**Kick-off: syringe pump for the waterworks analysers**

We are bidding in a joint tender of regional water utilities for laboratory analysers that test drinking and waste water. The analysers need a programmable syringe pump with a nine-port rotary valve. With our other analysers that makes 1,500 pumps a year. The utilities score price over eight years and want spares from more than one source, so all outside connections follow open standards.

**Duty**
- 500 µL syringe, 30 mm stroke in 3,000 steps, 0.025 to 25 mm/s, 0.6 MPa. Lost steps must be noticed.
- The drive must also serve 5 mL syringes: 126 N, of which 26 N is seal drag.
- The valve turns at 360°/s.
- Dilute acids, bleach and aqueous reagents; no organic solvents. Indoors, 10 to 35 °C.
- Laboratory staff change syringes without tools. One planned service a year. Leaks must show.

**Fit**
- Bay: 50 mm wide, 145 mm high, 185 mm deep over everything, tubing and mating plug apart. At most 1.6 kg.
- M3 threads in each side: 5 mm behind the front face at 7.3, 112.3 and 119.3 mm above the base, and 20.5 mm behind it at 7.3 mm. Two more in the top, 34 mm apart, 5 mm behind the front. The bay's brackets adjust to the width.
- Tubing: 1/4-28 UNF flat-bottom ports.
- Syringe: 1/4-28 UNF nose, 10.3 mm to its shoulder; 64.7 mm long when closed; 6.3 mm button with an R2 groove 60.88 mm from the tip.
- 24 V DC, 36 W at most; RS232, RS485 and CAN through one 15-pin D-sub plug.

**Money**
Factory cost at most €450, tooling at most €10,000.

**Means**
We are a mid-sized instrument maker with sheet-metal, machining, moulding and assembly departments. Regular suppliers cast, forge, sinter, extrude, plate, cut gears and populate circuit boards.

## Design

**What the duty asks of the drive**

- 500 µL over 30 mm needs a 4.61 mm bore: 16.7 mm² × 30 mm. At 25 mm/s it delivers 417 µL/s.
- The 5 mL syringe sets the load: 126 N, pushing up into the valve.
- 3,000 steps over 30 mm make 0.01 mm a step.

**1. One motor above the other**

Two 42 mm motors side by side need 84 mm, and the bay gives 50. So both lie in the middle plane. The valve's gearmotor runs straight back from the valve at the top, and the plunger's motor stands below it. The 185 mm of depth takes valve, gearmotor and board in one row, so the valve needs no angle drive.

**2. Fold the plunger drive**

A motor in line with its screw is simplest. But the gearmotor takes 42 of the 145 mm, leaving 103. A 60 mm screw, 7 mm bearing and 47.5 mm motor add up to 114.5 mm before any coupling. I stand the motor 37 mm behind the screw and join them underneath with a 57-tooth belt on two 20-tooth pulleys.

Screw end, lock nut and the carriage's foot come down to within 0.5 to 1.2 mm of the base. A belt guard of 1.5 mm aluminium would have to stop short of them and leave most of the screw's pulley open to fingers. So it is 1 mm stainless steel, four fifths as stiff, and a tongue runs forward under the pulley and through the channel ahead of it. The foot clears the tongue by 1.1 mm at the stroke's end and by 0.2 mm at the stop. The lock nut turns above a 10.5 mm hole: a fingertip can touch its end, but not reach the pulley.

**3. A plain screw with a 2 mm lead**

- 2 mm over 200 motor steps gives the 0.01 mm. Top speed is 750 rpm. The lowest, 0.025 mm/s, is 2.5 steps a second, which any stepper runs.
- A ball screw wastes less torque, but costs more and runs back under load when the current drops. A Tr8 x 2 screw has a lead angle of about 5°, so friction and holding current keep the place without a brake.
- Needed: 126 N plus about 4 N for the rail, at 40% efficiency, is 0.10 N m; belt, bearing and nut drag add 0.04. I expect 0.18 N m from the motor at 750 rpm, still to be tested.
- The driver is held to 0.66 A, though the motor is rated 1.2 A. Coil heat falls to 30%, which helps the 36 W limit, and a stall gives about 290 N.
- A stall could crush a finger between arm and barrel. The analyser needs a clear door there, with a switch that cuts the 24 V.
- On a blocked port that would put 17 MPa into the 500 µL glass. This syringe needs only about 34 N: 10 N for the liquid, 20 N for the seal and 4 N for the rail. So the controller starts at 0.3 A, and allows 0.66 A only once the 5 mL syringe is entered. If torque falls with current, 0.3 A gives 0.08 N m at 750 rpm, where 0.07 is needed, and stalls at about 104 N, or 6 MPa. Less seal and rail drag, 5 MPa is left, which pulls at the glass's bore with 9 MPa, where about 7 is usual for borosilicate. So the controller must go down to 0.2 A at low speed, which still gives 0.08 N m, and cut the current once steps are lost. A blocked-port test and a run at 25 mm/s and 0.6 MPa must still prove it.
- The double-row angular contact bearing stands 950 N. The acetal nut has 187 mm² of flank, so 126 N presses it with 0.7 MPa.

**4. A profile rail for the overhang**

The syringe stands 12.5 mm ahead of the front face and the screw 30 mm behind it. So 126 N × 42.5 mm = 5.4 N m tilts the carriage, and 12.3 N m at a stall. Plain bushes on rods are cheaper. Even 40 mm apart they carry 134 N each, and at a friction of 0.2 drag with 54 N, which spoils 0.01 mm steps. A size 9 rail with a long block bears 18.6 N m.

The arm passes through a slot in the frame and is keyed into the carriage. A lip under its neck takes the thrust of delivery; its two M3 screws take the tilt.

**5. Zero on the syringe itself**

Syringe, washer and port shift the zero by up to 0.55 mm. A flag and optical switch therefore only announce the top. The pump then creeps up at low current until the plunger meets the liner, backs off 0.1 mm and counts from there. The slot leaves 0.9 mm beyond the stroke's lower end. A 50-slot disc on the motor, read in quadrature, gives one count a step and shows lost ones. It misses a jumped belt tooth, ten steps. So whenever the flag enters its switch, the controller also compares its count with the one from zeroing, and reports a fault if they differ by five steps or more. The switch must repeat more closely than that, which needs a test.

**6. A flat valve seal that follows its wear**

- A PTFE rotor turns on a PPSU stator. Both bear dilute acids and bleach. A ceramic pair would wear less, but the cost aim rules it out.
- Four disc springs press with 130 N. Over about 119 mm² of contact that is 1.1 MPa, against 0.6 MPa of liquid. They are squeezed 1.2 mm in all, so a little wear costs little force.
- At a friction of 0.2 and a mean radius of 4.4 mm the seal needs 0.11 N m. Half the small stepper's 0.26 N m holding torque is 0.13, too close. A 5:1 gearbox raises the rating to 0.55 N m and makes a step 0.36°, or 0.03 mm at the port holes.
- A slider coupling gives 0.2 mm each way between gearbox and valve, so misalignment doesn't tilt the rotor.
- A groove at the bottom leads any weep into the open, where it shows.

**7. A syringe that changes by hand**

The ribbed cap screws into the valve with fingers, and a thumbscrew holds the plunger's button. The arm is run down before the door is opened; the rest is done by hand with the power off. The valve's underside is flat, so the cap of a wide syringe clears it by 0.8 mm and the nose seals first. An O-ring under the last plunger rib keeps it on the glass as the PTFE cools or creeps.

**8. Metal and tooling**

The tooling limit leaves no room for a die-casting die, so the chassis is milled from 6061. In steel, pieces of about 0.25 kg would gain nearly 0.5 kg and take an estimated 1.2 kg pump past 1.6. The cover is a U too deep for the brake; one channel die forms it.

**Making**

- Milled 6061: frame, motor plate, bridge, carriage, drive arm, valve mount. Pocket corners are rounded for the cutter, and dowels locate plate, bridge and mount.
- Turned 303: valve body, cap, rotor carrier, spring cup, syringe cap, button, thumbscrew. The plunger rod is 316.
- Turned from other stock: PPSU stator; PTFE rotor, liner and plunger tip; 7075 coupling; 6061 encoder hub; bronze slider. The stator's face is lapped after drilling.
- Laser-cut 304: retainer, flag, encoder discs, and the belt guard, which is also bent. Laser-cut and bent 5052: encoder bracket. The cover is formed, then trimmed and pierced.
- Control board: four-layer FR4, made and populated by a supplier.
- Bought: motors, gearbox, screw with nut, rail, bearings, belt, pulleys, springs, optical switches, glass tube, connectors, fasteners.

**Wiring**

Two motor leads and three sensor leads run back to the board, and none of them moves. The sensor headers have three, four and five ways, so they can't be swapped. A tie on the bridge keeps two leads off the step disc. The board's foot floats 0.7 mm each way on two shoulder screws, because the cover's rear wall sets its place.

**Assembly**

1. Screw the rail to the frame against its shoulder; add carriage, flag and arm.
2. Build motor plate, bearing, screw, pulleys, motor and belt as one cartridge. Tension the belt, slide the cartridge in from the rear, lower its pins into the frame, and screw down plate and nut.
3. Add belt guard and bridge.
4. Build gearmotor, coupling and port disc on the valve mount; screw it to the frame.
5. Hang the board, plug in all leads, then fit the cover.
6. Fit the valve. Run the arm down, set the closed syringe's button into it and tighten the thumbscrew. Slide the barrel up and screw it into the valve.

For service, once the syringe is out, two long screws release the whole valve from the front.

**Check**

| Target | Verdict |
|---|---|
| 50 × 145 × 185 mm | Met: 44.6 × 128 × 165.6 mm, with label, gearbox, screw heads and connector |
| 1.6 kg | To be weighed; estimate 1.2 kg, perhaps 1.4 |
| 30 mm, 3,000 steps, lost steps noticed | Met for the motor's steps; a jumped belt tooth shows only when the flag next enters its switch, about 2 mm below the top, and the switch's repeatability is to be tested |
| 126 N at 25 mm/s | To be tested; about a quarter of torque in hand |
| 0.6 MPa | To be leak-tested |
| Nine ports | Met |
| Valve at 360°/s | To be tested; motor at 300 rpm |
| 24 V, 36 W | To be tested |
| Reagents, 10 to 35 °C, yearly service | To be tested |
| Mounting, port, syringe and plug interfaces | Met in shape and place; RS232, RS485 and CAN to be tested on a populated board |
| Syringe change without tools | Met |
| Leaks show | Met for the rotary seal, by the drain, and for ports and syringe, which stand in the open ahead of the frame |
| €450, €10,000 tooling | Not costed; milled chassis, plain screw, plastic seal pair and single forming die serve it; spares over eight years are to be priced too |

Weak spots:
- The port threads leave plastic walls of only 0.85 mm, so fittings must be finger-tight. A tightening test on the stator is still to be done.
- PPSU rules out later use with many solvents; the brief asks for none.
- 303 around the valve stains if an acid weep is ignored. This stays open: valve body, valve cap and syringe cap should change to 316.
- The housing is open at the top, so spills can get in. It needs a lid, which isn't in the model yet; the bay leaves 17 mm above the gearbox.
**Before release**

Nothing yet keeps a finger out from between arm and barrel, so that need is missed. The analyser's door has still to be worked out: its size, its hinge, and a switch that breaks the pump's 1.5 A before a hand can reach the arm. The model that follows doesn't have it.

The door, the two tests of the 500 µL syringe and the test of the flag's switch hold up release. So do the lid, the change to 316, the costing and the other tests named above as still to be done.

design.py (build123d, millimetres) builds the pieces and their assembly, and ends with product, the parts list, where each made piece names the folder of its shop programs. Its other words: bodies: what moves as one, the first standing still; joins: how the copies of a body hold; joints: a tree, each at 0 in the pose drawn; stops: copies that meet at the end of a range; couples: gears, screws, belts and cables; cables: drawn only; order: each copy with the way it comes from, and how far; show: about six seconds of the product at work; stands: false if it is held, hung or bolted down; mounted: what a wall, door or bench holds; part_of: the larger machine; yearly: how many are made in a year; spec: the ratings, loads, sizes and flows of such a product; drives: what moves each axis; tools: tool points with their payload; unit: two parts of one bought reducer or screw. Part 1 of 3:

FILE: design.py
"""Half-height programmable syringe pump with a nine-port rotary valve.

x runs from the front face to the rear, y across, z up from the base.
"""
import math

from build123d import *


# ---------------------------------------------------------------- threads and holes
UNF = 6.35  # 1/4-28 UNF, the standard of flangeless fittings and syringe noses
UNC = 2.845  # 4-40 UNC, the standard of D-sub jack posts
PITCH = {2: 0.4, 2.5: 0.45, 3: 0.5, 4: 0.7, 5: 0.5, UNF: 0.907, UNC: 0.635}  # M5 is the lock nut's fine thread
TAP_DRILL = {2: 1.6, 2.5: 2.05, 3: 2.5, 4: 3.3, UNF: 5.5}
CLEARANCE = {2: 2.2, 2.5: 2.9, 3: 3.4}
COUNTERBORE = {2.5: (5, 2.7), 3: (6, 3.3)}  # diameter and depth, ISO 4762 heads
COUNTERSINK = {2.5: 5.1, 3: 5.9}  # diameter at the face, ISO 7046 heads
DRILL_POINT = 140
MOUTH = 0.2  # chamfer at tapped and pin holes
LEAD_IN = 0.4  # chamfer at seats and spigots
PIN_D, PIN_SEAT, PIN_SLIP = 2.5, 2.48, 2.55  # locating pins, the hole that grips one and the hole that slips over one
PIN_L, PIN_DEPTH = 6, 3.5  # of those between milled pieces

# ---------------------------------------------------------------- housing
HEIGHT, WIDTH, DEPTH = 127, 44.5, 128.5
SHEET = 1  # the cover's thickness and inner bend radius
INSIDE = WIDTH / 2 - SHEET - 0.05  # half the width of what the cover lies on
SEAM = 0.2
FRAME_TOP, FRAME_NECK, FRAME_FOOT = 10.5, 8, 28.5  # depths: top, visible upper side, lower side
STEP_Z = 71
FRAME_SKIN, FRAME_WALL = 2, 2.5  # front and side walls of the carriage's room
FLOOR_Z, FRAME_R, ROOM_R = 15, 3.2, 4.3  # the room's floor and corners; the other milled corners
ROOM_SPLIT = -9  # above the step the room spares the bridge's seat, on the near side of this
POCKET_Y, POCKET_Z = 2, 51  # above the slot, the front wall is thinned up to the rail's seat
LAND_POCKET_W, LAND_POCKET_Z = 17, (-15, 17.5)  # behind the valve, from its axis
FOOT_POCKET_X, FOOT_POCKET_W, FOOT_POCKET_H = 16, 32, 12.5  # in the underside
CHANNEL_W = 18  # way for the carriage's foot and the screw's pulley
SLOT_W, SLOT_R = 9.2, 1.7  # front slot; its ends stop the arm
HOST_X = 5
SIDE_HOLES = [(HOST_X, 119.3), (HOST_X, 112.3), (HOST_X, 7.3), (20.5, 7.3)]  # M3 for the host
TOP_HOLES = [(HOST_X, -17), (HOST_X, 17)]
HOST_THREAD = 4
WINDOW_AT, WINDOW, WINDOW_R = (66.5, 46.4), (38.5, 48.2), 3
COVER_R = 1.5
COVER_SCREW_X, COVER_SCREW_Z = (32, 62.5), 76.3
COVER_HOLE, COVER_SINK = 4.6, COUNTERSINK[3]
REAR_SCREW_HOLE, REAR_SCREW_L = 2.6, 5  # thin-head M2, into the board's standoffs; the holes take up 0.3 each way
GUARD_T, GUARD_X, GUARD_W = 1, (36, 42, 88), 20  # keeps fingers out of the belt: the start and the end of its cross piece and its own end
GUARD_FRONT, GUARD_TONGUE, GUARD_HOLE = 5.5, CHANNEL_W - 1, 10.5  # a tongue runs forward to here in the frame's channel, with a hole for the lock nut and the screw's end
GUARD_EAR_Y, GUARD_EAR_H, GUARD_SCREWS = (11, 21), 15.5, [(-18, 12), (18, 12)]
LABEL_T, LABEL_R = 0.1, 2
TYPE_LABEL, TYPE_LABEL_AT = (35, 20), (28.7, 100.3)
SERIAL_LABEL, SERIAL_LABEL_AT = (30, 10), (63, 99.5)

# ---------------------------------------------------------------- syringe, measured down from its tip
SYRINGE_X, SYRINGE_Z = -12.5, 99.5
STROKE, DRAWN = 30, 12.4  # the plunger stands DRAWN below the liner
# The pump zeroes on its syringe: once the flag is in the switch it creeps up at low current until the tip meets the liner, and backs off. The stroke counts from there.
BACK_OFF, SPARE_TRAVEL = 0.1, 1  # the frame's slot runs on this far at each end; syringe, washer, port and slot move the zero by 0.55 at most
TRAVEL = (DRAWN - STROKE - SPARE_TRAVEL, DRAWN)
SLOT_TRAVEL = (TRAVEL[0], TRAVEL[1] + SPARE_TRAVEL)  # with no syringe in
NOSE_START, NOSE_THREAD, NOSE_L = 0.9, (1.8, 8.8), 10.3
NOSE_END_D, NOSE_RELIEF_D = 5, 5.1
CAP_D, CAP_END, CAP_CHAMFER = 11, 17.6, 0.9
CAP_RIBS, CAP_FLUTE_D, CAP_FLUTE = 28, 1.5, 0.2
CAP_FLUTE_CIRCLE = (CAP_D + CAP_FLUTE_D) / 2 - CAP_FLUTE
BARREL_D, BORE, BARREL_END = 8.5, 4.61, 54.5  # the bore is sold to 0.01
CAP_FLOOR, GLUE_GAP = 11.5, 0.1
LINER_FLANGE_D, LINER_FLANGE_T = 8.3, 1  # shut in between cap and glass, it backs the liner against the port washer
BARREL_START = CAP_FLOOR + LINER_FLANGE_T
LINER_D, LINER_END, LINER_BORE = 3.6, 17.5, 1.5
SQUEEZE = 0.08  # interference of the soft plastics, on the diameter
TIP_D, TIP_L, TIP_RIBS, TIP_RIB_PITCH, TIP_RIB_W = 4, 6.8, 3, 1, 0.5
TIP_SEAL_D = BORE + 0.06  # as turned; stretched over the rod's core, the ribs are 0.1 over the bore and drag about 20 N
TIP_BORE, TIP_FLOOR, TIP_MOUTH = 2.9, 0.6, 0.1
CORE_D, CORE_LEAD_IN = 2.96, (0.15, 0.4)
TIP_RING, TIP_RING_GROOVE = (2, 0.6), 0.8  # an O-ring, squeezed by a fifth, keeps the last rib on the glass as the PTFE creeps or cools
CORE_NECK_D, CORE_NECK_W, CORE_NECKS = 2.2, 1, (0.6, 2.4)  # the tip's stem is swaged into two necks, which take the drag both ways
ROD_D = 3
SPIGOT_D, SPIGOT_L, SPIGOT_PRESS = 2.5, 5, 0.02  # H7/s6: the rod is too slender to turn from the button's bar and is pressed into it
BUTTON_D, BUTTON_L, GROOVE_AT, SYRINGE_L = 6.3, 7.6, 60.88, 64.7
GROOVE_R, WAIST_D = 2, 5
ROD_L = SYRINGE_L - BUTTON_L - LINER_END - TIP_L
# The washer is thick, so that the port is deep enough for the tap; the core hole grips it, and it stays there when the syringe is changed.
WASHER_BORE, WASHER_D, WASHER_T, WASHER_SQUEEZE = 2, 5.6, 2, 0.2  # as the PTFE flows, the bore closes to about the liner's

# ---------------------------------------------------------------- plunger drive
MOTOR_X, MOTOR_Z = 67, 23
BELT_PITCH, BELT_TEETH, BELT_W, PULLEY_TEETH = 2, 57, 6, 20  # GT2
CENTRES = (BELT_TEETH - PULLEY_TEETH) * BELT_PITCH / 2
SCREW_X = MOTOR_X - CENTRES
PULLEY_D, PULLEY_L, PULLEY_HUB, PULLEY_FACE, PULLEY_OD = 16, 16, 7, 7, 12.22
PULLEY_SCREW_WAYS = [(1, 0), (0, 1)]
SCREW_D, LEAD, JOURNAL_D = 8, 2, 5  # Tr8 x 2
BEARING_D, BEARING_W, INNER_RING_D = 14, 7, 7.6  # 30/5, double-row angular contact: 950 N static, against 290 N at a stall
BEARING_SEAT, BEARING_LIP_D, BEARING_LIP_T = 13.99, 11.6, 1.5  # M7
BEARING_NIP = 0.2  # the ring, sold up to 0.12 narrow, stands proud of its seat, so that the retainer clamps it onto the lip
SEAT_DEPTH = BEARING_W - BEARING_NIP
RETAINER_T, RETAINER_SCREWS = 2, [(0, -10), (0, 10)]  # countersunk, clear of the nut at the end of its travel
LOCK_NUT_T, SCREW_THREAD_L = 2.5, 60

RAIL_X, RAIL_Y, RAIL_Z = 5, 9.2, 52.5  # the middle of its seat, beside the arm's slot
RAIL_L, RAIL_W, RAIL_H, RAIL_WAIST = 73, 9, 6.5, 7.4
RAIL_HOLES = [(k - 1.5) * 20 for k in range(4)]
SHOULDER_H, SHOULDER_L = 1.5, 54  # the rail is set against it
BLOCK_L, BLOCK_STEEL, BLOCK_W, BLOCK_H, BLOCK_GAP, BLOCK_THREAD = 39.9, 29.9, 20, 10, 2, 3
BLOCK_HOLES = [(a * 7.5, b * 8) for a in (-1, 1) for b in (-1, 1)]  # across and along

PLATE_T, PAD_H = 4, 4  # motor plate, measured from the screw's axis; it stands on two pads
PLATE_Z = MOTOR_Z - PLATE_T
PLATE_X, PLATE_W = (-14, -8.7, 15, 58), (33, 39)  # front, notch for the carriage, start and end of the motor's seat; widths before and at the seat
PLATE_R, PLATE_RECESS = 2, 1
PLATE_BOSS = [(9, 5, 6), (3, 13.5, 3), (-3, 13.5, 3), (PLATE_X[1], 5, 6)]  # one half, with corner radii
PLATE_BOSS_TOP = PLATE_RECESS + BEARING_LIP_T + SEAT_DEPTH
PLATE_SCREWS, PLATE_PINS = ([(x, side * 13) for side in (-1, 1)] for x in (-5.5, -11.2))
PLATE_SCREW_SEAT = 10  # height of their heads in the frame
PRONG_W, LUG_L, LUG_H = 6, 8, 7  # two prongs guide the board's foot
SMALL_THREAD = 5.5  # of the M2.5 x 6 screws
TENSION_TRAVEL = 3
SCREW_Z = PLATE_Z + PLATE_BOSS_TOP + BEARING_NIP  # the lead screw's shoulder
PULLEY_Z = PLATE_Z + PLATE_RECESS / 2  # the pulleys' hub ends
SHIM_T = SCREW_Z - BEARING_W - PULLEY_Z

CARRIAGE_Z = RAIL_Z - sum(SLOT_TRAVEL) / 2  # carriage, measured from the front face and the middle of the rail's block
CARRIAGE_SEAT, CARRIAGE_T, CARRIAGE_H, CARRIAGE_SINK = RAIL_X + BLOCK_H, 5.5, 25, 3
CARRIAGE_BACK = CARRIAGE_SEAT + CARRIAGE_T
RIB_X, CHEEK_X, FOOT_W, FOOT_LIP = 6, 12, 14, 1.4  # the rib lies against the block's side; rib, lip and cheek key the arm
FOOT_R = 2.2  # at the foot's root, which enters the motor plate's notch at the end of the travel
LEDGE_Z, LEDGE_X, LEDGE_W, FORK_W = (-1.2, 4.8), (21.5, 37.5), 24, 12  # forked, so that the nut is screwed down where the screw holds it
LEDGE_T = LEDGE_Z[1] - LEDGE_Z[0]
NUT_PILOT, NUT_FLANGE, NUT_FLANGE_T, NUT_BODY, NUT_TAIL = 11.5, (12.4, 24), 4, 10, 12  # the flange lies under the ledge, and pushes it when dispensing
NUT_SHOULDER, NUT_SPLIT, NUT_RAMP, NUT_L = 7, 13, 18.5, 21.5  # from the flange's seat: the spring's seat, the fingers' roots, ramps and ends
NUT_COLLAR = (NUT_RAMP - 1, NUT_L - 1)
NUT_SCREWS = [(0, -8.5), (0, 8.5)]
FLAG_T, FLAG_X, FLAG_SCREW_X, FLAG_THREAD = 1, 23, (25.5, 34.5), 3.6  # home flag
FLAG_FINGER, FLAG_TOP = 4, 10  # it breaks the beam about 2 mm before the tip meets the liner

BRIDGE_Z, BRIDGE_WEB, BRIDGE_RIB, BRIDGE_POST = 78, 3, 4.2, 11  # bridge, measured from the screw's axis and the web's underside
BRIDGE_X = (FRAME_NECK - SCREW_X, -11.5, -2, 16, 19.5, 41.5)  # front face, end of the post, start of the far arm, the cross rib's two faces, end of the arms
BRIDGE_GAP, BRIDGE_R, BRIDGE_NOTCH, BRIDGE_POST_Y = 33, 10, 7.5, ROOM_SPLIT - 0.5  # between the arms, and at their roots; round the nut; the post's inner face
BRIDGE_SCREWS, BRIDGE_PINS, BRIDGE_THREAD = [(-17.7, 0), (-13.2, 7.3)], [(-12.2, -1), (-18.5, 8.2)], 8
HOME_AT = (12, (LEDGE_W + FLAG_T) / 2)
TIE_X, TIE_GROOVE = 37.5, (4, 1.2)  # a cable tie holds two leads on the far arm, clear of the step disc
TIE_W, TIE_T, TIE_HEAD, TIE_BUNDLE = 2.5, 1, (4.7, 5, 3.6), 3.4

ARM_Z = SYRINGE_Z - DRAWN - SYRINGE_L + BUTTON_L  # the arm's top, flush with the button
ARM_W, ARM_TIP_W, ARM_T, ARM_TIP_R = 14, 10, 8.8, 2
ARM_TIP, ARM_TAPER, ARM_GUSSET = -7.8, 3, 8.6  # from the syringe's axis
NECK_X = (-0.5 - SYRINGE_X, CARRIAGE_SEAT - SYRINGE_X)  # passes the slot and sits in the carriage
NECK_W, NECK_TOP, NECK_R, NECK_THREAD = 8, 4.2, 1.7, 8.2
NECK_FIT, NECK_ROOM = 0.05, 0.2  # at each side and above; the neck rests on the carriage's lip, which takes the thrust when dispensing
NECK_SCREWS = [(NECK_TOP - ARM_T) / 2 + side * 3.4 for side in (-1, 1)]
SOCKET_D = 6.4
GROOVE_DROP = BUTTON_L - (SYRINGE_L - GROOVE_AT)  # below the arm's top
THUMB_OFFSET = 0.2  # the ball tip bears on the groove's lower flank and wedges the button onto the socket's floor
THUMB_DROP = GROOVE_DROP + THUMB_OFFSET
THUMB_D, THUMB_HEAD_L, THUMB_COLLAR_D, THUMB_COLLAR_L = 10, 4.8, 5, 0.9
THUMB_EDGE, THUMB_TEETH, KNURL_HELIX, KNURL_DEPTH = 0.6, 24, 30, 0.3
KNURL_VEE = KNURL_DEPTH * math.sqrt(2)  # side of the square whose corner is a 90 degree groove
THUMB_SHANK, THUMB_RELIEF_L, THUMB_TIP_R, THUMB_TIP_D = 5.7, 1, 1.6, 2.8
THUMB_TIP_X = WAIST_D / 2 + GROOVE_R - THUMB_TIP_R - math.sqrt((GROOVE_R - THUMB_TIP_R) ** 2 - THUMB_OFFSET ** 2)  # tightened

# ---------------------------------------------------------------- motors: NEMA 17 faces
NEMA, NEMA_HOLES, NEMA_PILOT, NEMA_THREAD, NEMA_SHAFT = 42, 31, 22, 4.5, 5
CAP_CORNER, STACK_CORNER, ROTOR_D = 3.5, 6.8, 26
PLUNGER_MOTOR = (8.5, 31, 8)  # front cap, stack, rear cap
VALVE_MOTOR = (7.5, 16.5, 9.5)
GEARBOX = (10, 24.5, 6.5)  # output flange, ring, adapter
SHAFT_L, REAR_SHAFT_L, SHAFT_FLAT = 20, 10, 0.5
GEAR_RATIO, GEARBOX_PCD, OUTPUT_D, OUTPUT_L, OUTPUT_FLAT = 5, 28, 8, 10, 1
MOTOR_TOP = MOTOR_Z + sum(PLUNGER_MOTOR)
NEMA_POINTS = [(a * NEMA_HOLES / 2, b * NEMA_HOLES / 2) for a in (-1, 1) for b in (-1, 1)]
ENCODER_SCREWS = [(0, -9.5), (0, 9.5)]  # M2.5 in the plunger motor's rear cap

# ---------------------------------------------------------------- encoders
DISC_D, DISC_T, DISC_BORE, DISC_TRACK = 28, 0.5, 10, (10.9, 13.1)
DISC_SCREWS = [(0, -7.2), (0, 7.2)]
DISC_SEAT_D = 18
DISC_PIN_AT, DISC_PIN_HOLE = (6.9, 140), 2.6  # radius and angle of the pin that lets the port disc on one way only
STEP_SLOTS, STEP_SLOT_W = 50, 0.6  # in quadrature, one count a full step
PORT_SLOT_W, HOME_SLOT_W = 1, 3
SENSOR_R = 17  # from a disc's axis to its sensor's seat
SENSOR_FORK, SENSOR_GAP, SENSOR_THROAT = (11, 6, 7), 3, 5
SENSOR_FLANGE, SENSOR_FLANGE_T, SENSOR_HOLES = 17, 1.6, (-6, 6)
SENSOR_LEAD = (3.3, 3, 2.7)  # where its lead leaves
SENSOR_WINDOW, SENSOR_WINDOW_R = (12.5, 7.5), 1.7
STEP_DISC_Z = 78.25
HUB_D, HUB_L, HUB_FLANGE_T, HUB_SET_Z, HUB_LEAD_IN = 11, 7, 2.25, 2.7, 0.3
HUB_Z = STEP_DISC_Z - HUB_L
HUB_BORE_L = MOTOR_TOP + REAR_SHAFT_L - HUB_Z  # the hub bottoms on the shaft's end
BRACKET_T, BRACKET_W, BRACKET_FRONT, BRACKET_H, BRACKET_BORE = 2, 27, -10, 12, 12.6
BRACKET_GAP, BRACKET_GAP_X = 7.5, 11

# ---------------------------------------------------------------- valve; angles run from +y over the top
VALVE_Z, VALVE_D = 107, 37
RING_L, STATOR_L, VALVE_CAP_L, VALVE_EDGE = 5.5, 21, 3.5, 0.3
PORT_X = -16
PORTS = (-45, 0, 30, 60, 90, 120, 150, 180, 225)
PORT_DEPTH, PORT_THREAD, PORT_MOUTH = 6.4, 5, 7.8  # 1/4-28 UNF flat-bottom ports; the thread is full to its end, so that a fitting's ferrule reaches the floor
PORT_PASSAGE, FACE_PASSAGE, FACE_EDGE, PORT_CIRCLE = 1.1, 1.2, 0.05, 10
VALVE_FLAT = 1.5  # along the underside: the cap of any syringe clears it by 0.8, and the nose seats on the washer
SYRINGE_PORT_DEPTH = SYRINGE_Z + WASHER_T - WASHER_SQUEEZE - VALVE_Z + VALVE_D / 2 - VALVE_FLAT
SYRINGE_PORT_THREAD = 9.9  # to the tap's tip; less its lead, the full thread runs 0.8 past the seated nose's
CAP_SCREWS, CAP_SCREW_THREAD = [(0, 6), (0, -11)], 7.2
VALVE_SCREW_SINK = 0.8  # the long screws' heads stand as low as the cap's own
VALVE_SPIGOT, VALVE_SEAT, VALVE_BORE, VALVE_WALL = 20, 20.2, 16.2, 3
DRIP_ROOM = (22, 3.5)  # round the rotor, diameter and depth
DRAIN = (3, 2.5)  # from its lowest point to the open: what the seal weeps shows, and stays out of the bearing; width and depth
BUSH_D, BUSH_PRESS, BUSH_FLANGE = 8, 0.06, (12, 1)  # a polymer bush is sold oversize for an H7 seat
VALVE_ROTOR_D, VALVE_ROTOR_T, ROTOR_GROOVE, ROTOR_PIN_DEPTH = 14, 4, 0.8, 2.2
ROTOR_PINS = [(0, -4.5), (-4.5, 0), (0, 4.5)]  # the rotor goes on one way only
CARRIER_HEAD, CARRIER_SHAFT, CARRIER_L, TONGUE_W, TONGUE_L = 3, 5.96, 19.2, 2.5, 4.2
TONGUE_Y = 0.6  # off centre, so that the valve can't be engaged half a turn wrong
THRUST_BORE, THRUST_D, THRUST_H = 6, 12, 4.5  # F6-12M
CUP_D, CUP_BORE, CUP_FLOOR, CUP_RIM, CUP_LEAD_IN = 16.1, 6.6, 1, 1, 0.3
SPRING_D, SPRING_BORE, SPRING_T, SPRING_FREE, SPRING_H, SPRINGS = 16, 8.2, 0.4, 0.9, 0.6, 4  # DIN 2093 C: 130 N, or 1.1 MPa on the rotor's face
VALVE_ROOM = VALVE_ROTOR_T + CARRIER_HEAD + THRUST_H + CUP_FLOOR + SPRINGS * SPRING_H
STATOR_X = -RING_L - STATOR_L
CARRIER_X = VALVE_ROTOR_T - RING_L
THRUST_X = CARRIER_X + CARRIER_HEAD
VALVE_PIN_L, VALVE_PIN_DEPTH, STATOR_THREAD, STATOR_SCREW_D = 12, 3.8, 6, 3.2

MOUNT_L, MOUNT_W, MOUNT_DROP, MOUNT_WALL = 26, 42, 17, 4  # valve mount
MOUNT_POCKET, MOUNT_POCKET_R = 30, 9
MOUNT_STEP, MOUNT_STEP_R = (7, 17.5), 3.2  # side steps: from the front, above the axis
MOUNT_SILLS = {-1: -10, 1: 9.5}  # of the windows under the top, on the near and the far side
MOUNT_SCREWS = [(side * y, z) for side in (-1, 1) for y, z in ((12.5, 16), (15.5, -13.5))]
MOUNT_PINS = [(-18, 8.8), (18, 8.8)]
MOUNT_THREAD = 5.5
GEARBOX_X = FRAME_TOP + MOUNT_L
# An Oldham coupling: the slider floats along its cross pin, and the tongue along the slider's slot, at right angles to it
END_ROOM = 1.3  # before the slider and behind the tongue, so that only the disc springs press the rotor; the gearbox's shaft takes up to 0.5 of it, the other pieces 0.45
SLIDER_X = CARRIER_X + CARRIER_L - TONGUE_L + END_ROOM
SLIDER_D, SLIDER_HEAD, SLIDER_STUB, SLIDER_L, SLIDER_SLOT = 9.5, 5.75, 6, 10.5, (2.55, TONGUE_L)
SLIDER_FLOAT = 0.2  # each way; the fits between valve and gearbox add up to 0.15
CROSS_PIN_X, CROSS_PIN_OFFSET, CROSS_PIN_L = 23.25, 0.5, 10  # off centre, so that the slider goes in one way only
COUPLING_X, COUPLING_NOSE, COUPLING_L, COUPLING_SET_Z = 20.75, 5.5, 12.5, 9.25
COUPLING_SOCKET, COUPLING_THREAD = (SLIDER_STUB + 2 * SLIDER_FLOAT, 4.75), 4.3
COUPLING_BORE_L = COUPLING_X + COUPLING_L - GEARBOX_X + OUTPUT_L  # it bottoms on the shaft's end
PORT_DISC_X = COUPLING_X + COUPLING_NOSE - DISC_T


def polar(radius, angle):
    return radius * math.cos(math.radians(angle)), radius * math.sin(math.radians(angle))


VALVE_SCREWS = [polar(15, angle) for angle in (-22.5, 202.5)]  # midway between two ports
STATOR_SCREWS = [polar(14.5, angle) for angle in (15, 165)]
VALVE_PINS = [polar(15, angle) for angle in (45, 135)]
DISC_PIN = polar(*DISC_PIN_AT)
GEARBOX_SCREWS = [polar(GEARBOX_PCD / 2, 45 + 90 * k) for k in range(4)]

# ---------------------------------------------------------------- controller; on the board x is the product's y, y its z
# The cover's rear wall alone sets the board's place fore and aft, through the connector's posts and two standoffs as high as the connector.
# The board's foot slides on two shoulder screws, which keep it on the chassis while the cover is off.
STANDOFF_L, STANDOFF_STUD, STANDOFF_THREAD = 7, 4, 5  # M2
BOARD, BOARD_T, BOARD_R, BOARD_Z = (40, 124), 1.6, 2, 64
BOARD_X = DEPTH - SHEET - STANDOFF_L - BOARD_T
FOOT_PIN_D, FOOT_PIN_L, FOOT_STUD, LUG_THREAD = 3, 3, 4, 5  # the shoulder screws and their holes
FOOT_FLOAT = (FOOT_PIN_L - BOARD_T) / 2  # each way; chassis, cover, connector and board add up to 0.6
LUG_HOLES = [(side * 16, LUG_H / 2) for side in (-1, 1)]
FOOT_HOLES, FOOT_HOLE = [(y, PLATE_Z + z - BOARD_Z) for y, z in LUG_HOLES], 3.2
HEAD_HOLES = [(side * 9.5, 43) for side in (-1, 1)]  # beside the switches
DSUB_AT, DSUB_POSTS, DSUB_CUTOUT = (-10, 1), 33.3, (11, 27.5)  # DA-15, DIN 41652
DSUB_PINS = [(-1.42, (k - 3.5) * 2.77) for k in range(8)] + [(1.42, (k - 3) * 2.77) for k in range(7)]
DSUB_EARS = [(0, -DSUB_POSTS / 2), (0, DSUB_POSTS / 2)]
DSUB_SEAT = STANDOFF_L
ADDRESS_AT, ADDRESS_HOLE = (0, 56), 7
DIP_AT, DIP_WINDOW = (0, 45.5), (12, 7)
LAMP_AT, LAMP_HOLE = (-13, 56), 2.5
VENT, VENTS = (30, 3.2), [(0, -58 + 5.5 * k) for k in range(4)]  # over the drivers
XH = dict(pins=4, pitch=2.5, size=(12.4, 5.75, 7), row=2.35, mated=9.8, hole=0.95)  # JST XH; row: from the keyed wall to the pins
PH3, PH4, PH5 = (dict(pins=pins, pitch=2, size=(2 * pins + 1.9, 4.5, 6), row=1.7, mated=8, hole=0.75) for pins in (3, 4, 5))  # JST PH
MOTOR_HEADERS = [(-9, -34.5), (9, -34.5)]  # plunger, valve; their keyed walls face down, 1.15 above the lugs
SENSOR_HEADERS = [(16.5, y) for y in (12.5, -0.5, -14.5)]  # plunger encoder, home, valve encoder
SENSOR_FAMILIES = (PH4, PH3, PH5)  # no plug fits another's header
BULK_AT, BULK_PITCH, BULK_HOLE = (0, -44.5), 5, 1  # the 24 V rail's capacitor stands between the prongs

UP = (Align.CENTER, Align.CENTER, Align.MIN)
DOWN = (Align.CENTER, Align.CENTER, Align.MAX)


# ================================================================ sketches and holes that the pieces share
def outline(corners, plane=Plane.XY):
    """A polygon; a third number at a corner is its radius."""
    with BuildSketch(plane) as sketch:
        Polygon(*[c[:2] for c in corners], align=None)
        for c in corners:
            if len(c) > 2:
                fillet(sketch.vertices().sort_by_distance((c[0], c[1], 0))[0], c[2])
    return sketch.sketch


def about_x(half):
    return half + [(c[0], -c[1], *c[2:]) for c in half[::-1]]


def about_y(half):
    return half + [(-c[0], *c[1:]) for c in half[::-1]]


def facing(normal, points):
    """Places on a face that looks along the normal."""
    return Locations(*[Plane(point, z_dir=normal).location for point in points])


def point_length(d):
    return d / 2 / math.tan(math.radians(DRILL_POINT / 2))


def drilled_depth(size, thread):
    """A blind hole runs on past its thread, for the tap's lead."""
    return round(thread + 1.5 * PITCH[size] + 0.1, 2)


def sunk(wall):
    """Cuts a round hole at the current places; wall: (radius, depth) from the mouth inward."""
    corners = [(0, 0, 0), *[(r, 0, -depth) for r, depth in wall]] + [(0, 0, -wall[-1][1])] * bool(wall[-1][0])
    add(Solid.revolve(Face(Wire.make_polygon(corners)), 360, Axis.Z), mode=Mode.SUBTRACT)


def bored_hole(d, depth, mouth=MOUTH):
    sunk([(d / 2 + mouth, 0), (d / 2, mouth), (d / 2, depth)])


def drilled_hole(d, depth, mouth=MOUTH):
    sunk([(d / 2 + mouth, 0), *[(d / 2, mouth)] * bool(mouth), (d / 2, depth), (0, depth + point_length(d))])


def tapped_hole(size, thread, mouth=MOUTH):
    core, depth = TAP_DRILL[size], drilled_depth(size, thread)
    sunk([(size / 2 + mouth, 0), *[(size / 2, mouth)] * bool(mouth), (size / 2, thread), (core / 2, thread), (core / 2, depth), (0, depth + point_length(core))])


def counterbored_hole(size, depth, seat=None):
    d, usual = COUNTERBORE[size]
    sunk([(d / 2, 0), (d / 2, seat or usual), (CLEARANCE[size] / 2, seat or usual), (CLEARANCE[size] / 2, depth)])


def countersunk_hole(size, d, depth):
    bored_hole(d, depth, (COUNTERSINK[size] - d) / 2)


def port_hole(depth, thread, mouth=PORT_MOUTH):
    """1/4-28 UNF with a flat bottom."""
    core = TAP_DRILL[UNF] / 2
    sunk([(mouth / 2, 0), (UNF / 2, (mouth - UNF) / 2), (UNF / 2, thread), (core, thread), (core, depth)])


def section(u, v, radius=0):
    """The corners of a rectangle that spans u and v."""
    return [(u[a], v[b], *[radius] * bool(radius)) for a, b in ((0, 0), (1, 0), (1, 1), (0, 1))]


def cylinder_wall(d, start, end, edge):
    """(radius, z) of a cylinder that is chamfered at both ends."""
    return [(d / 2 - edge, start), (d / 2, start + edge), (d / 2, end - edge), (d / 2 - edge, end)]


def half_section(wall):
    """Closes a turned wall on its axis."""
    return outline([(0, wall[0][1])] * bool(wall[0][0]) + wall + [(0, wall[-1][1])] * bool(wall[-1][0]), Plane.XZ)


# ================================================================ frame and cover
ROOM_HALF, ROOM_TOP, LAND_Z = WIDTH / 2 - FRAME_WALL, STEP_Z + FRAME_R, VALVE_Z - MOUNT_DROP
FRAME_ROOM = [(ROOM_HALF, LAND_Z, FRAME_R), (ROOM_SPLIT, LAND_Z, FRAME_R), (ROOM_SPLIT, ROOM_TOP), (-ROOM_HALF, ROOM_TOP, FRAME_R), (-ROOM_HALF, FLOOR_Z, FRAME_R),
              (-CHANNEL_W / 2, FLOOR_Z), (-CHANNEL_W / 2, -10), (CHANNEL_W / 2, -10), (CHANNEL_W / 2, FLOOR_Z), (ROOM_HALF, FLOOR_Z, FRAME_R)]
SHOULDER_Y, SHOULDER_Z = RAIL_Y + RAIL_W / 2, (RAIL_Z - SHOULDER_L / 2, RAIL_Z + SHOULDER_L / 2)
RAIL_SEAT = FRAME_ROOM + [(ROOM_HALF, SHOULDER_Z[0], FRAME_R), (SHOULDER_Y, SHOULDER_Z[0]), (SHOULDER_Y, SHOULDER_Z[1]), (ROOM_HALF, SHOULDER_Z[1], FRAME_R)]
FRAME_POCKET = [(-ROOM_HALF, FLOOR_Z, FRAME_R), (ROOM_SPLIT, FLOOR_Z, FRAME_R), (ROOM_SPLIT, POCKET_Z), (POCKET_Y, POCKET_Z, FRAME_R), (POCKET_Y, ROOM_TOP, FRAME_R),
                (-ROOM_HALF, ROOM_TOP, FRAME_R)]
LAND_POCKET = section((-LAND_POCKET_W / 2, LAND_POCKET_W / 2), [VALVE_Z + z for z in LAND_POCKET_Z], FRAME_R)
FOOT_POCKET = section((RAIL_X, FOOT_POCKET_X), (-FOOT_POCKET_W / 2, FOOT_POCKET_W / 2), FRAME_R)
FRAME_SLOT = section((-SLOT_W / 2, SLOT_W / 2), (ARM_Z - ARM_T + SLOT_TRAVEL[0], ARM_Z + NECK_TOP + SLOT_TRAVEL[1]), SLOT_R)


def make_frame():
    with BuildPart() as frame:
        with BuildSketch(Plane.XZ):
            Polygon((0, 0), (FRAME_FOOT, 0), (FRAME_FOOT, STEP_Z), (FRAME_NECK, STEP_Z), (FRAME_NECK, HEIGHT), (0, HEIGHT), align=None)
        extrude(amount=WIDTH / 2, both=True)
        with Locations((0, 0, LAND_Z)):  # land for the valve mount, rebated for the cover
            Box(FRAME_TOP, 2 * INSIDE, HEIGHT - LAND_Z, align=(Align.MIN, Align.CENTER, Align.MIN))
        for corners, floor in ((FRAME_ROOM, RAIL_X + SHOULDER_H), (RAIL_SEAT, RAIL_X), (FRAME_POCKET, FRAME_SKIN), (LAND_POCKET, FRAME_SKIN), (FRAME_SLOT, 0)):
            extrude(outline(corners, Plane.YZ.offset(floor)), FRAME_FOOT, dir=(1, 0, 0), mode=Mode.SUBTRACT)
        extrude(outline(FOOT_POCKET), FOOT_POCKET_H, dir=(0, 0, 1), mode=Mode.SUBTRACT)
        front, rear = (-1, 0, 0), (1, 0, 0)
        with facing(front, [(0, 0, VALVE_Z)]):
            bored_hole(VALVE_SEAT, FRAME_TOP, LEAD_IN)
        with facing(front, [(0, y, VALVE_Z + z) for y, z in VALVE_SCREWS]):
            bored_hole(3, FRAME_TOP)
        with facing(front, [(0, y, VALVE_Z + z) for y, z in VALVE_PINS]):
            drilled_hole(PIN_SLIP, VALVE_PIN_DEPTH)
        with facing(front, [(0, y, VALVE_Z + z) for y, z in MOUNT_SCREWS] + [(0, y, BRIDGE_Z + z) for y, z in BRIDGE_SCREWS]):
            counterbored_hole(3, FRAME_TOP)
        with facing(rear, [(FRAME_TOP, y, VALVE_Z + z) for y, z in MOUNT_PINS]):
            drilled_hole(PIN_SLIP, PIN_DEPTH)
        with facing(rear, [(FRAME_NECK, y, BRIDGE_Z + z) for y, z in BRIDGE_PINS]):
            drilled_hole(PIN_SEAT, PIN_DEPTH)
        with facing(rear, [(RAIL_X, RAIL_Y, RAIL_Z + z) for z in RAIL_HOLES]):
            bored_hole(3, RAIL_X)
        with facing(rear, [(FRAME_FOOT, y, z) for y, z in GUARD_SCREWS]):
            tapped_hole(2.5, SMALL_THREAD)
        with facing((0, 0, -1), [(SCREW_X + x, y, 0) for x, y in PLATE_PINS]):
            bored_hole(PIN_SLIP, FLOOR_Z)
        with facing((0, 0, -1), [(SCREW_X + x, y, 0) for x, y in PLATE_SCREWS]):
            counterbored_hole(3, FLOOR_Z, PLATE_SCREW_SEAT)
        for side in (-1, 1):
            with facing((0, side, 0), [(x, side * WIDTH / 2, z) for x, z in SIDE_HOLES]):
                tapped_hole(3, HOST_THREAD)
        with Locations(*[(x, y, HEIGHT) for x, y in TOP_HOLES]):
            tapped_hole(3, HOST_THREAD)
    return frame.part


COVER_EDGE = [(FRAME_FOOT + SEAM, 0, COVER_R), (FRAME_FOOT + SEAM, STEP_Z + SEAM), (FRAME_NECK + SEAM, STEP_Z + SEAM, COVER_R), (FRAME_NECK + SEAM, HEIGHT, COVER_R)]
REAR_HOLES = [(DSUB_AT[0] + x, DSUB_AT[1] + y, 3.1) for x, y in DSUB_EARS] + [(*at, REAR_SCREW_HOLE) for at in HEAD_HOLES] + [(*ADDRESS_AT, ADDRESS_HOLE), (*LAMP_AT, LAMP_HOLE)]
REAR_WINDOWS = [(DSUB_AT, DSUB_CUTOUT), (DIP_AT, DIP_WINDOW)] + [(at, VENT) for at in VENTS]


def make_cover():
    with BuildPart() as cover:
        with BuildSketch() as plan:
            Rectangle(DEPTH, WIDTH, align=(Align.MIN, Align.CENTER))
            Rectangle(DEPTH - SHEET, WIDTH - 2 * SHEET, align=(Align.MIN, Align.CENTER), mode=Mode.SUBTRACT)
            inner, outer = plan.vertices().group_by(Axis.X)[-2:]
            fillet(outer, 2 * SHEET)
            fillet(inner, SHEET)
        extrude(amount=HEIGHT)
        extrude(outline(COVER_EDGE + [(DEPTH, HEIGHT), (DEPTH, 0)], Plane.XZ), WIDTH, both=True, mode=Mode.INTERSECT)
        with BuildSketch(Plane.XZ):
            with Locations(WINDOW_AT):
                RectangleRounded(*WINDOW, WINDOW_R)
        extrude(amount=WIDTH, both=True, mode=Mode.SUBTRACT)
        for side in (-1, 1):
            with facing((0, side, 0), [(x, side * WIDTH / 2, COVER_SCREW_Z) for x in COVER_SCREW_X]):
                countersunk_hole(3, COVER_HOLE, SHEET)
        with BuildSketch(Plane((DEPTH, 0, BOARD_Z), (0, 1, 0), (1, 0, 0))):
            for x, y, d in REAR_HOLES:
                with Locations((x, y)):
                    Circle(d / 2)
            for at, size in REAR_WINDOWS:
                with Locations(at):
                    RectangleRounded(*size, COVER_R)
        extrude(amount=-SHEET, mode=Mode.SUBTRACT)
    return cover.part


GUARD_PLAN = about_x([(GUARD_X[0], GUARD_EAR_Y[0], PLATE_R), (FRAME_FOOT, GUARD_EAR_Y[0]), (FRAME_FOOT, GUARD_EAR_Y[1]), (GUARD_X[1], GUARD_EAR_Y[1], PLATE_R),
                      (GUARD_X[1], GUARD_W / 2, PLATE_R), (GUARD_X[2], GUARD_W / 2, PLATE_R)])


def make_belt_guard():
    t = GUARD_T
    with BuildPart() as guard:
        extrude(outline([(FRAME_FOOT, 0, 2 * t), (GUARD_X[2], 0), (GUARD_X[2], t), (FRAME_FOOT + t, t, t), (FRAME_FOOT + t, GUARD_EAR_H), (FRAME_FOOT, GUARD_EAR_H)], Plane.XZ),
                GUARD_EAR_Y[1], both=True)
        extrude(outline(GUARD_PLAN), GUARD_EAR_H, dir=(0, 0, 1), mode=Mode.INTERSECT)
        extrude(outline(section((GUARD_FRONT, GUARD_X[1]), (-GUARD_TONGUE / 2, GUARD_TONGUE / 2), PLATE_R)), t, dir=(0, 0, 1))
        with Locations((SCREW_X, 0, t)):
            Hole(GUARD_HOLE / 2, t)
        with facing((1, 0, 0), [(FRAME_FOOT + t, y, z) for y, z in GUARD_SCREWS]):
            Hole(CLEARANCE[2.5] / 2, t)
    return guard.part


def make_label(size):
    with BuildPart() as label:
        with BuildSketch():
            RectangleRounded(*size, LABEL_R)
        extrude(amount=LABEL_T)
    return label.part


# ================================================================ plunger drive
PRONG_END, PRONG_Y = BOARD_X - FOOT_FLOAT - SCREW_X, (PLATE_W[1] / 2 - PRONG_W, PLATE_W[1] / 2)
PLATE_OUTLINE = about_x([(PLATE_X[1], CHANNEL_W / 2, FRAME_R), (PLATE_X[0], CHANNEL_W / 2), (PLATE_X[0], PLATE_W[0] / 2), (PLATE_X[2] - 5, PLATE_W[0] / 2, ROOM_R),
                         (PLATE_X[2], PRONG_Y[1], ROOM_R), (PRONG_END, PRONG_Y[1]), (PRONG_END, PRONG_Y[0]), (PLATE_X[3], PRONG_Y[0], ROOM_R)])
PAD_END = FRAME_FOOT - SCREW_X
PLATE_RELIEF = section((2 * PLATE_X[0], CHANNEL_W / 2), (-CHANNEL_W / 2, CHANNEL_W / 2), ROOM_R)  # over the pulley


def make_motor_plate():
    """Origin: the lead screw's axis, at the underside."""
    with BuildPart() as plate:
        extrude(outline(PLATE_OUTLINE), PLATE_T, dir=(0, 0, 1))
        for side in (-1, 1):
            extrude(outline(section((PLATE_X[0], PAD_END), (side * CHANNEL_W / 2, side * PLATE_W[0] / 2))), PAD_H, dir=(0, 0, -1))
            extrude(outline(section((PRONG_END - LUG_L, PRONG_END), [side * y for y in PRONG_Y])), LUG_H, dir=(0, 0, 1))
        extrude(outline(about_x(PLATE_BOSS), Plane.XY.offset(PLATE_T)), PLATE_BOSS_TOP - PLATE_T, dir=(0, 0, 1))
        extrude(outline(PLATE_RELIEF), PLATE_RECESS, dir=(0, 0, 1), mode=Mode.SUBTRACT)
        with Locations((0, 0, PLATE_BOSS_TOP)):
            bored_hole(BEARING_SEAT, SEAT_DEPTH, LEAD_IN)
            Hole(BEARING_LIP_D / 2, PLATE_BOSS_TOP)
            with Locations(*RETAINER_SCREWS):
                tapped_hole(2.5, SMALL_THREAD)
        with facing((0, 0, -1), [(x, y, -PAD_H) for x, y in PLATE_SCREWS]):
            bored_hole(3, PAD_H + PLATE_T)
        with facing((0, 0, -1), [(x, y, -PAD_H) for x, y in PLATE_PINS]):
            drilled_hole(PIN_SEAT, PIN_DEPTH)
        with facing((1, 0, 0), [(PRONG_END, y, z) for y, z in LUG_HOLES]):
            tapped_hole(2, LUG_THREAD)
        with BuildSketch():  # the motor slides to tension the belt
            with Locations((CENTRES, 0)):
                SlotCenterToCenter(TENSION_TRAVEL, NEMA_PILOT + 0.2)
                with Locations(*NEMA_POINTS):
                    SlotCenterToCenter(TENSION_TRAVEL, CLEARANCE[3])
        extrude(amount=PLATE_T, mode=Mode.SUBTRACT)
    return plate.part


def make_bearing_retainer():
    with BuildPart() as retainer:
        extrude(outline(about_x(PLATE_BOSS)), RETAINER_T, dir=(0, 0, 1))
        Hole(BEARING_LIP_D / 2)
        with Locations(*[(x, y, RETAINER_T) for x, y in RETAINER_SCREWS]):
            countersunk_hole(2.5, CLEARANCE[2.5], RETAINER_T)
    return retainer.part


BRIDGE_FRONT, POST_END, FAR_ARM_X, CROSS_RIB_X, WEB_END, ARM_END = BRIDGE_X
BRIDGE_OUTLINE = [(BRIDGE_FRONT, -INSIDE), *about_x([(ARM_END, -INSIDE), (ARM_END, -BRIDGE_GAP / 2), (WEB_END, -BRIDGE_GAP / 2, BRIDGE_R)]), (FAR_ARM_X, INSIDE),
                  (FAR_ARM_X, BRIDGE_NOTCH), (BRIDGE_NOTCH, BRIDGE_NOTCH, BRIDGE_NOTCH), (BRIDGE_NOTCH, BRIDGE_POST_Y, BRIDGE_NOTCH), (BRIDGE_FRONT, BRIDGE_POST_Y)]
BRIDGE_HOLLOW = section((POST_END, CROSS_RIB_X), (-BRIDGE_GAP / 2, BRIDGE_GAP / 2), ROOM_R)
BRIDGE_SINK = (COVER_SINK - 3) / 2 - SHEET + 0.15  # room for the cover screws' cones
HOME_THREAD = BRIDGE_WEB + 0.8


def make_bridge():
    """Origin: the lead screw's axis, at the web's underside."""
    with BuildPart() as bridge:
        extrude(outline(BRIDGE_OUTLINE, Plane.XY.offset(-BRIDGE_RIB)), BRIDGE_RIB + BRIDGE_WEB, dir=(0, 0, 1))
        extrude(outline(section((BRIDGE_FRONT, POST_END), (-INSIDE, BRIDGE_POST_Y))), BRIDGE_POST, dir=(0, 0, 1))
        extrude(outline(BRIDGE_HOLLOW), BRIDGE_RIB, dir=(0, 0, -1), mode=Mode.SUBTRACT)
        with BuildSketch():
            with Locations(HOME_AT):
                RectangleRounded(*SENSOR_WINDOW[::-1], SENSOR_WINDOW_R)
        extrude(amount=BRIDGE_RIB, both=True, mode=Mode.SUBTRACT)
        with Locations(*[(HOME_AT[0] + x, HOME_AT[1], BRIDGE_WEB) for x in SENSOR_HOLES]):
            tapped_hole(2, HOME_THREAD, 0)
        with Locations((TIE_X, INSIDE, 0)):
            Box(TIE_GROOVE[0], 2 * TIE_GROOVE[1], 2 * BRIDGE_POST, mode=Mode.SUBTRACT)
        with facing((-1, 0, 0), [(BRIDGE_FRONT, y, z) for y, z in BRIDGE_SCREWS]):
            tapped_hole(3, BRIDGE_THREAD)
        with facing((-1, 0, 0), [(BRIDGE_FRONT, y, z) for y, z in BRIDGE_PINS]):
            drilled_hole(PIN_SLIP, PIN_DEPTH)
        for side in (-1, 1):
            with facing((0, side, 0), [(x - SCREW_X, side * INSIDE, COVER_SCREW_Z - BRIDGE_Z) for x in COVER_SCREW_X]):
                bored_hole(3, INSIDE - BRIDGE_GAP / 2, BRIDGE_SINK)
    return bridge.part


BLOCK_Y, FOOT_Y = (RAIL_Y - BLOCK_W / 2, RAIL_Y + BLOCK_W / 2), FOOT_W / 2
KEY_Y, KEY_Z = NECK_W / 2 + NECK_FIT, (ARM_Z - ARM_T - CARRIAGE_Z, ARM_Z + NECK_TOP + NECK_ROOM - CARRIAGE_Z)  # the seat of the arm's neck
FOOT_Z = KEY_Z[0] - FOOT_LIP
CARRIAGE_OUTLINE = [(-FOOT_Y, FOOT_Z), (FOOT_Y, FOOT_Z), (FOOT_Y, -CARRIAGE_H / 2, FOOT_R), (BLOCK_Y[1], -CARRIAGE_H / 2), (BLOCK_Y[1], CARRIAGE_H / 2), (-FOOT_Y, CARRIAGE_H / 2)]
KEY_EDGE = [(FOOT_Y, KEY_Z[1]), (KEY_Y, KEY_Z[1]), (KEY_Y, KEY_Z[0], NECK_R), (-KEY_Y, KEY_Z[0], NECK_R), (-KEY_Y, KEY_Z[1], NECK_R), (BLOCK_Y[0], KEY_Z[1]), (BLOCK_Y[0], CARRIAGE_H / 2)]
CARRIAGE_KEY = [*CARRIAGE_OUTLINE[:2], *KEY_EDGE, CARRIAGE_OUTLINE[-1]]
LEDGE_PLAN = [(CARRIAGE_BACK, -FOOT_Y), (LEDGE_X[0], -FOOT_Y), (LEDGE_X[0], -LEDGE_W / 2), (LEDGE_X[1], -LEDGE_W / 2), (LEDGE_X[1], LEDGE_W / 2), (CARRIAGE_BACK, LEDGE_W / 2)]
FORK = section((SCREW_X - FORK_W / 2, LEDGE_X[1] + FORK_W), (-FORK_W / 2, FORK_W / 2), FORK_W / 2 - 0.1)
BLOCK_SCREWS = [(RAIL_Y + y, z) for y, z in BLOCK_HOLES]
ARM_SCREWS = [(0, ARM_Z + z - CARRIAGE_Z) for z in NECK_SCREWS]

EDGE_SCREWS = BLOCK_SCREWS[2:]  # their counterbores run out of the far edge


def make_carriage():
    """Origin: on the front face, at the height of the block's middle."""
    with BuildPart() as carriage:
        extrude(outline(CARRIAGE_OUTLINE, Plane.YZ.offset(CARRIAGE_SEAT)), CARRIAGE_T, dir=(1, 0, 0))
        extrude(outline(CARRIAGE_KEY, Plane.YZ.offset(RIB_X)), CARRIAGE_SEAT - RIB_X, dir=(1, 0, 0))
        with Locations((CHEEK_X, BLOCK_Y[0], 0)):  # lip and cheek pass behind the rail
            Box(CHEEK_X, FOOT_W, -4 * FOOT_Z, align=(Align.MAX, Align.MIN, Align.CENTER), mode=Mode.SUBTRACT)
        extrude(outline(LEDGE_PLAN, Plane.XY.offset(LEDGE_Z[0])), LEDGE_T, dir=(0, 0, 1))
        extrude(outline(FORK, Plane.XY.offset(LEDGE_Z[0])), LEDGE_T, dir=(0, 0, 1), mode=Mode.SUBTRACT)
        with facing((1, 0, 0), [(CARRIAGE_BACK, y, z) for y, z in BLOCK_SCREWS + ARM_SCREWS]):
            counterbored_hole(3, CARRIAGE_T, CARRIAGE_SINK)
        with Locations(*[(CARRIAGE_BACK, y, z) for y, z in EDGE_SCREWS]):
            Box(CARRIAGE_SINK, BLOCK_W, COUNTERBORE[3][0], align=(Align.MAX, Align.MIN, Align.CENTER), mode=Mode.SUBTRACT)
        with Locations(*[(SCREW_X + x, y, LEDGE_Z[1]) for x, y in NUT_SCREWS]):
            Hole(CLEARANCE[2.5] / 2, LEDGE_T)
        with facing((0, 1, 0), [(x, LEDGE_W / 2, sum(LEDGE_Z) / 2) for x in FLAG_SCREW_X]):
            tapped_hole(2, FLAG_THREAD)
    return carriage.part


ARM_SIDE = [(ARM_TIP, -ARM_T), (NECK_X[1], -ARM_T), (NECK_X[1], NECK_TOP), (ARM_GUSSET + NECK_TOP, NECK_TOP), (ARM_GUSSET, 0), (ARM_TIP, 0)]
ARM_PLAN = about_x([(NECK_X[0], ARM_W / 2), (ARM_TAPER, ARM_W / 2), (ARM_TIP, ARM_TIP_W / 2, ARM_TIP_R)])
NECK = section((-NECK_W / 2, NECK_W / 2), (-ARM_T, NECK_TOP), NECK_R)


def make_drive_arm():
    """Origin: the syringe's axis, at the top face."""
    with BuildPart() as arm:
        extrude(outline(ARM_PLAN), ARM_T, both=True)
        extrude(outline(NECK, Plane.YZ.offset(NECK_X[0])), NECK_X[1] - NECK_X[0], dir=(1, 0, 0))
        extrude(outline(ARM_SIDE, Plane.XZ), ARM_W / 2, both=True, mode=Mode.INTERSECT)
        chamfer(arm.faces().sort_by(Axis.X)[-1].edges(), LEAD_IN)
        bored_hole(SOCKET_D, BUTTON_L, MOUTH)
        with facing((-1, 0, 0), [(ARM_TIP, 0, -THUMB_DROP)]):
            bored_hole(4, -ARM_TIP)
        with facing((1, 0, 0), [(NECK_X[1], 0, z) for z in NECK_SCREWS]):
            tapped_hole(3, NECK_THREAD)
    return arm.part


THUMB_TIP_L = THUMB_TIP_R - math.sqrt(THUMB_TIP_R ** 2 - THUMB_TIP_D ** 2 / 4)
THUMB_THREAD = (1.15, THUMB_SHANK - THUMB_RELIEF_L)
THUMB_HEAD_Z = THUMB_SHANK + THUMB_COLLAR_L
THUMB_RELIEF_D = 3.1
THUMB_WALL = [(THUMB_TIP_D / 2, THUMB_TIP_L), (2, THUMB_THREAD[0]), (2, THUMB_THREAD[1]), (THUMB_RELIEF_D / 2, THUMB_THREAD[1]), (THUMB_RELIEF_D / 2, THUMB_SHANK),
              (THUMB_COLLAR_D / 2, THUMB_SHANK), (THUMB_COLLAR_D / 2, THUMB_HEAD_Z), *cylinder_wall(THUMB_D, THUMB_HEAD_Z, THUMB_HEAD_Z + THUMB_HEAD_L, THUMB_EDGE)]


def make_thumbscrew():
    """Origin: the ball tip; the head is diamond knurled."""
    with BuildPart() as screw:
        with BuildSketch(Plane.XZ):
            with BuildLine():
                RadiusArc((0, 0), THUMB_WALL[0], -THUMB_TIP_R)
                Polyline(*THUMB_WALL, (0, THUMB_WALL[-1][1]), (0, 0))
            make_face()
        revolve(axis=Axis.Z)
        for hand in (-1, 1):
            with Locations((0, 0, THUMB_HEAD_Z + THUMB_HEAD_L / 2)):
                with PolarLocations(THUMB_D / 2, THUMB_TEETH):
                    Box(KNURL_VEE, KNURL_VEE, THUMB_D, rotation=(hand * KNURL_HELIX, 0, 45), mode=Mode.SUBTRACT)
    return screw.part


FLAG_END = SCREW_X + HOME_AT[0] + FLAG_FINGER / 2
FLAG_OUTLINE = [(FLAG_X, LEDGE_Z[0]), (FLAG_END, LEDGE_Z[0]), (FLAG_END, FLAG_TOP), (FLAG_END - FLAG_FINGER, FLAG_TOP), (FLAG_END - FLAG_FINGER, LEDGE_Z[1]), (FLAG_X, LEDGE_Z[1])]
FLAG_HOLES = [(x, sum(LEDGE_Z) / 2) for x in FLAG_SCREW_X]


def make_home_flag():
    """Its x and y are the carriage's x and z."""
    with BuildPart() as flag:
        extrude(outline(FLAG_OUTLINE), FLAG_T, dir=(0, 0, 1))
        with Locations(*FLAG_HOLES):
            Hole(CLEARANCE[2] / 2)
    return flag.part


BRACKET_SENSOR_Z = STEP_DISC_Z + DISC_T / 2 - MOTOR_TOP


def make_encoder_bracket():
    """Origin: the motor's axis, on its rear cap."""
    t = BRACKET_T
    with BuildPart() as bracket:
        extrude(outline([(BRACKET_FRONT, 0), (SENSOR_R, 0, 2 * t), (SENSOR_R, BRACKET_H), (SENSOR_R - t, BRACKET_H), (SENSOR_R - t, t, t), (BRACKET_FRONT, t)], Plane.XZ),
                BRACKET_W / 2, both=True)
        with Locations((BRACKET_GAP_X, 0, 0)):  # the sensor's fork passes between two ears
            Box(SENSOR_R, BRACKET_GAP, BRACKET_H, align=(Align.MIN, Align.CENTER, Align.MIN), mode=Mode.SUBTRACT)
        with Locations((0, 0, t)):
            Hole(BRACKET_BORE / 2, t)
            with Locations(*ENCODER_SCREWS):
                Hole(CLEARANCE[2.5] / 2, t)
        with facing((1, 0, 0), [(SENSOR_R, y, BRACKET_SENSOR_Z) for y in SENSOR_HOLES]):
            Hole(1, t)
    return bracket.part


DISC_SPIGOT = DISC_BORE - 0.05
HUB_WALL = [(HUB_D / 2 - MOUTH, 0), (HUB_D / 2, MOUTH), (HUB_D / 2, HUB_L - HUB_FLANGE_T), *cylinder_wall(DISC_SEAT_D, HUB_L - HUB_FLANGE_T, HUB_L, MOUTH),
            (DISC_SPIGOT / 2, HUB_L), (DISC_SPIGOT / 2, HUB_BORE_L + 0.7), (DISC_SPIGOT / 2 - 0.3, HUB_BORE_L + 1)]


def make_encoder_hub():
    with BuildPart() as hub:
        revolve(half_section(HUB_WALL), Axis.Z)
        with facing((0, 0, -1), [(0, 0, 0)]):
            bored_hole(NEMA_SHAFT, HUB_BORE_L, HUB_LEAD_IN)
        with Locations(*[(x, y, HUB_L) for x, y in DISC_SCREWS]):
            Hole(1, HUB_FLANGE_T)
        with facing((-1, 0, 0), [(-HUB_D / 2, 0, HUB_SET_Z)]):
            Hole(1.25, HUB_D / 2)
    return hub.part


STEP_DISC_SLOTS = [(k * 360 / STEP_SLOTS, STEP_SLOT_W) for k in range(STEP_SLOTS)]
PORT_DISC_SLOTS = [(-angle, HOME_SLOT_W if angle == PORTS[0] else PORT_SLOT_W) for angle in PORTS]


def slotted_disc(slots):
    with BuildPart() as disc:
        with BuildSketch():
            Circle(DISC_D / 2)
            Circle(DISC_BORE / 2, mode=Mode.SUBTRACT)
            with Locations(*DISC_SCREWS):
                Circle(CLEARANCE[2] / 2, mode=Mode.SUBTRACT)
            for angle, width in slots:
                with Locations(polar(sum(DISC_TRACK) / 2, angle)):
                    Rectangle(DISC_TRACK[1] - DISC_TRACK[0], width, rotation=angle, mode=Mode.SUBTRACT)
        extrude(amount=DISC_T)
    return disc.part


def make_step_disc():
    return slotted_disc(STEP_DISC_SLOTS)


def make_port_disc():
    with BuildPart() as disc:
        add(slotted_disc(PORT_DISC_SLOTS))
        with Locations(DISC_PIN):
            Hole(DISC_PIN_HOLE / 2)
    return disc.part


# ================================================================ valve; each piece lies along z from its front face
MOUNT_TOP = HEIGHT - VALVE_Z
MOUNT_SENSOR_Z = PORT_DISC_X + DISC_T / 2 - FRAME_TOP
MOUNT_SIDE_STEP = [(-MOUNT_DROP - 5, MOUNT_STEP[0]), (MOUNT_STEP[1], MOUNT_STEP[0], MOUNT_STEP_R), (MOUNT_STEP[1], MOUNT_L + 5), (-MOUNT_DROP - 5, MOUNT_L + 5)]
MOUNT_WINDOWS = {side: section((sill, MOUNT_STEP[1]), (MOUNT_STEP[0], MOUNT_L - MOUNT_WALL), MOUNT_STEP_R) for side, sill in MOUNT_SILLS.items()}
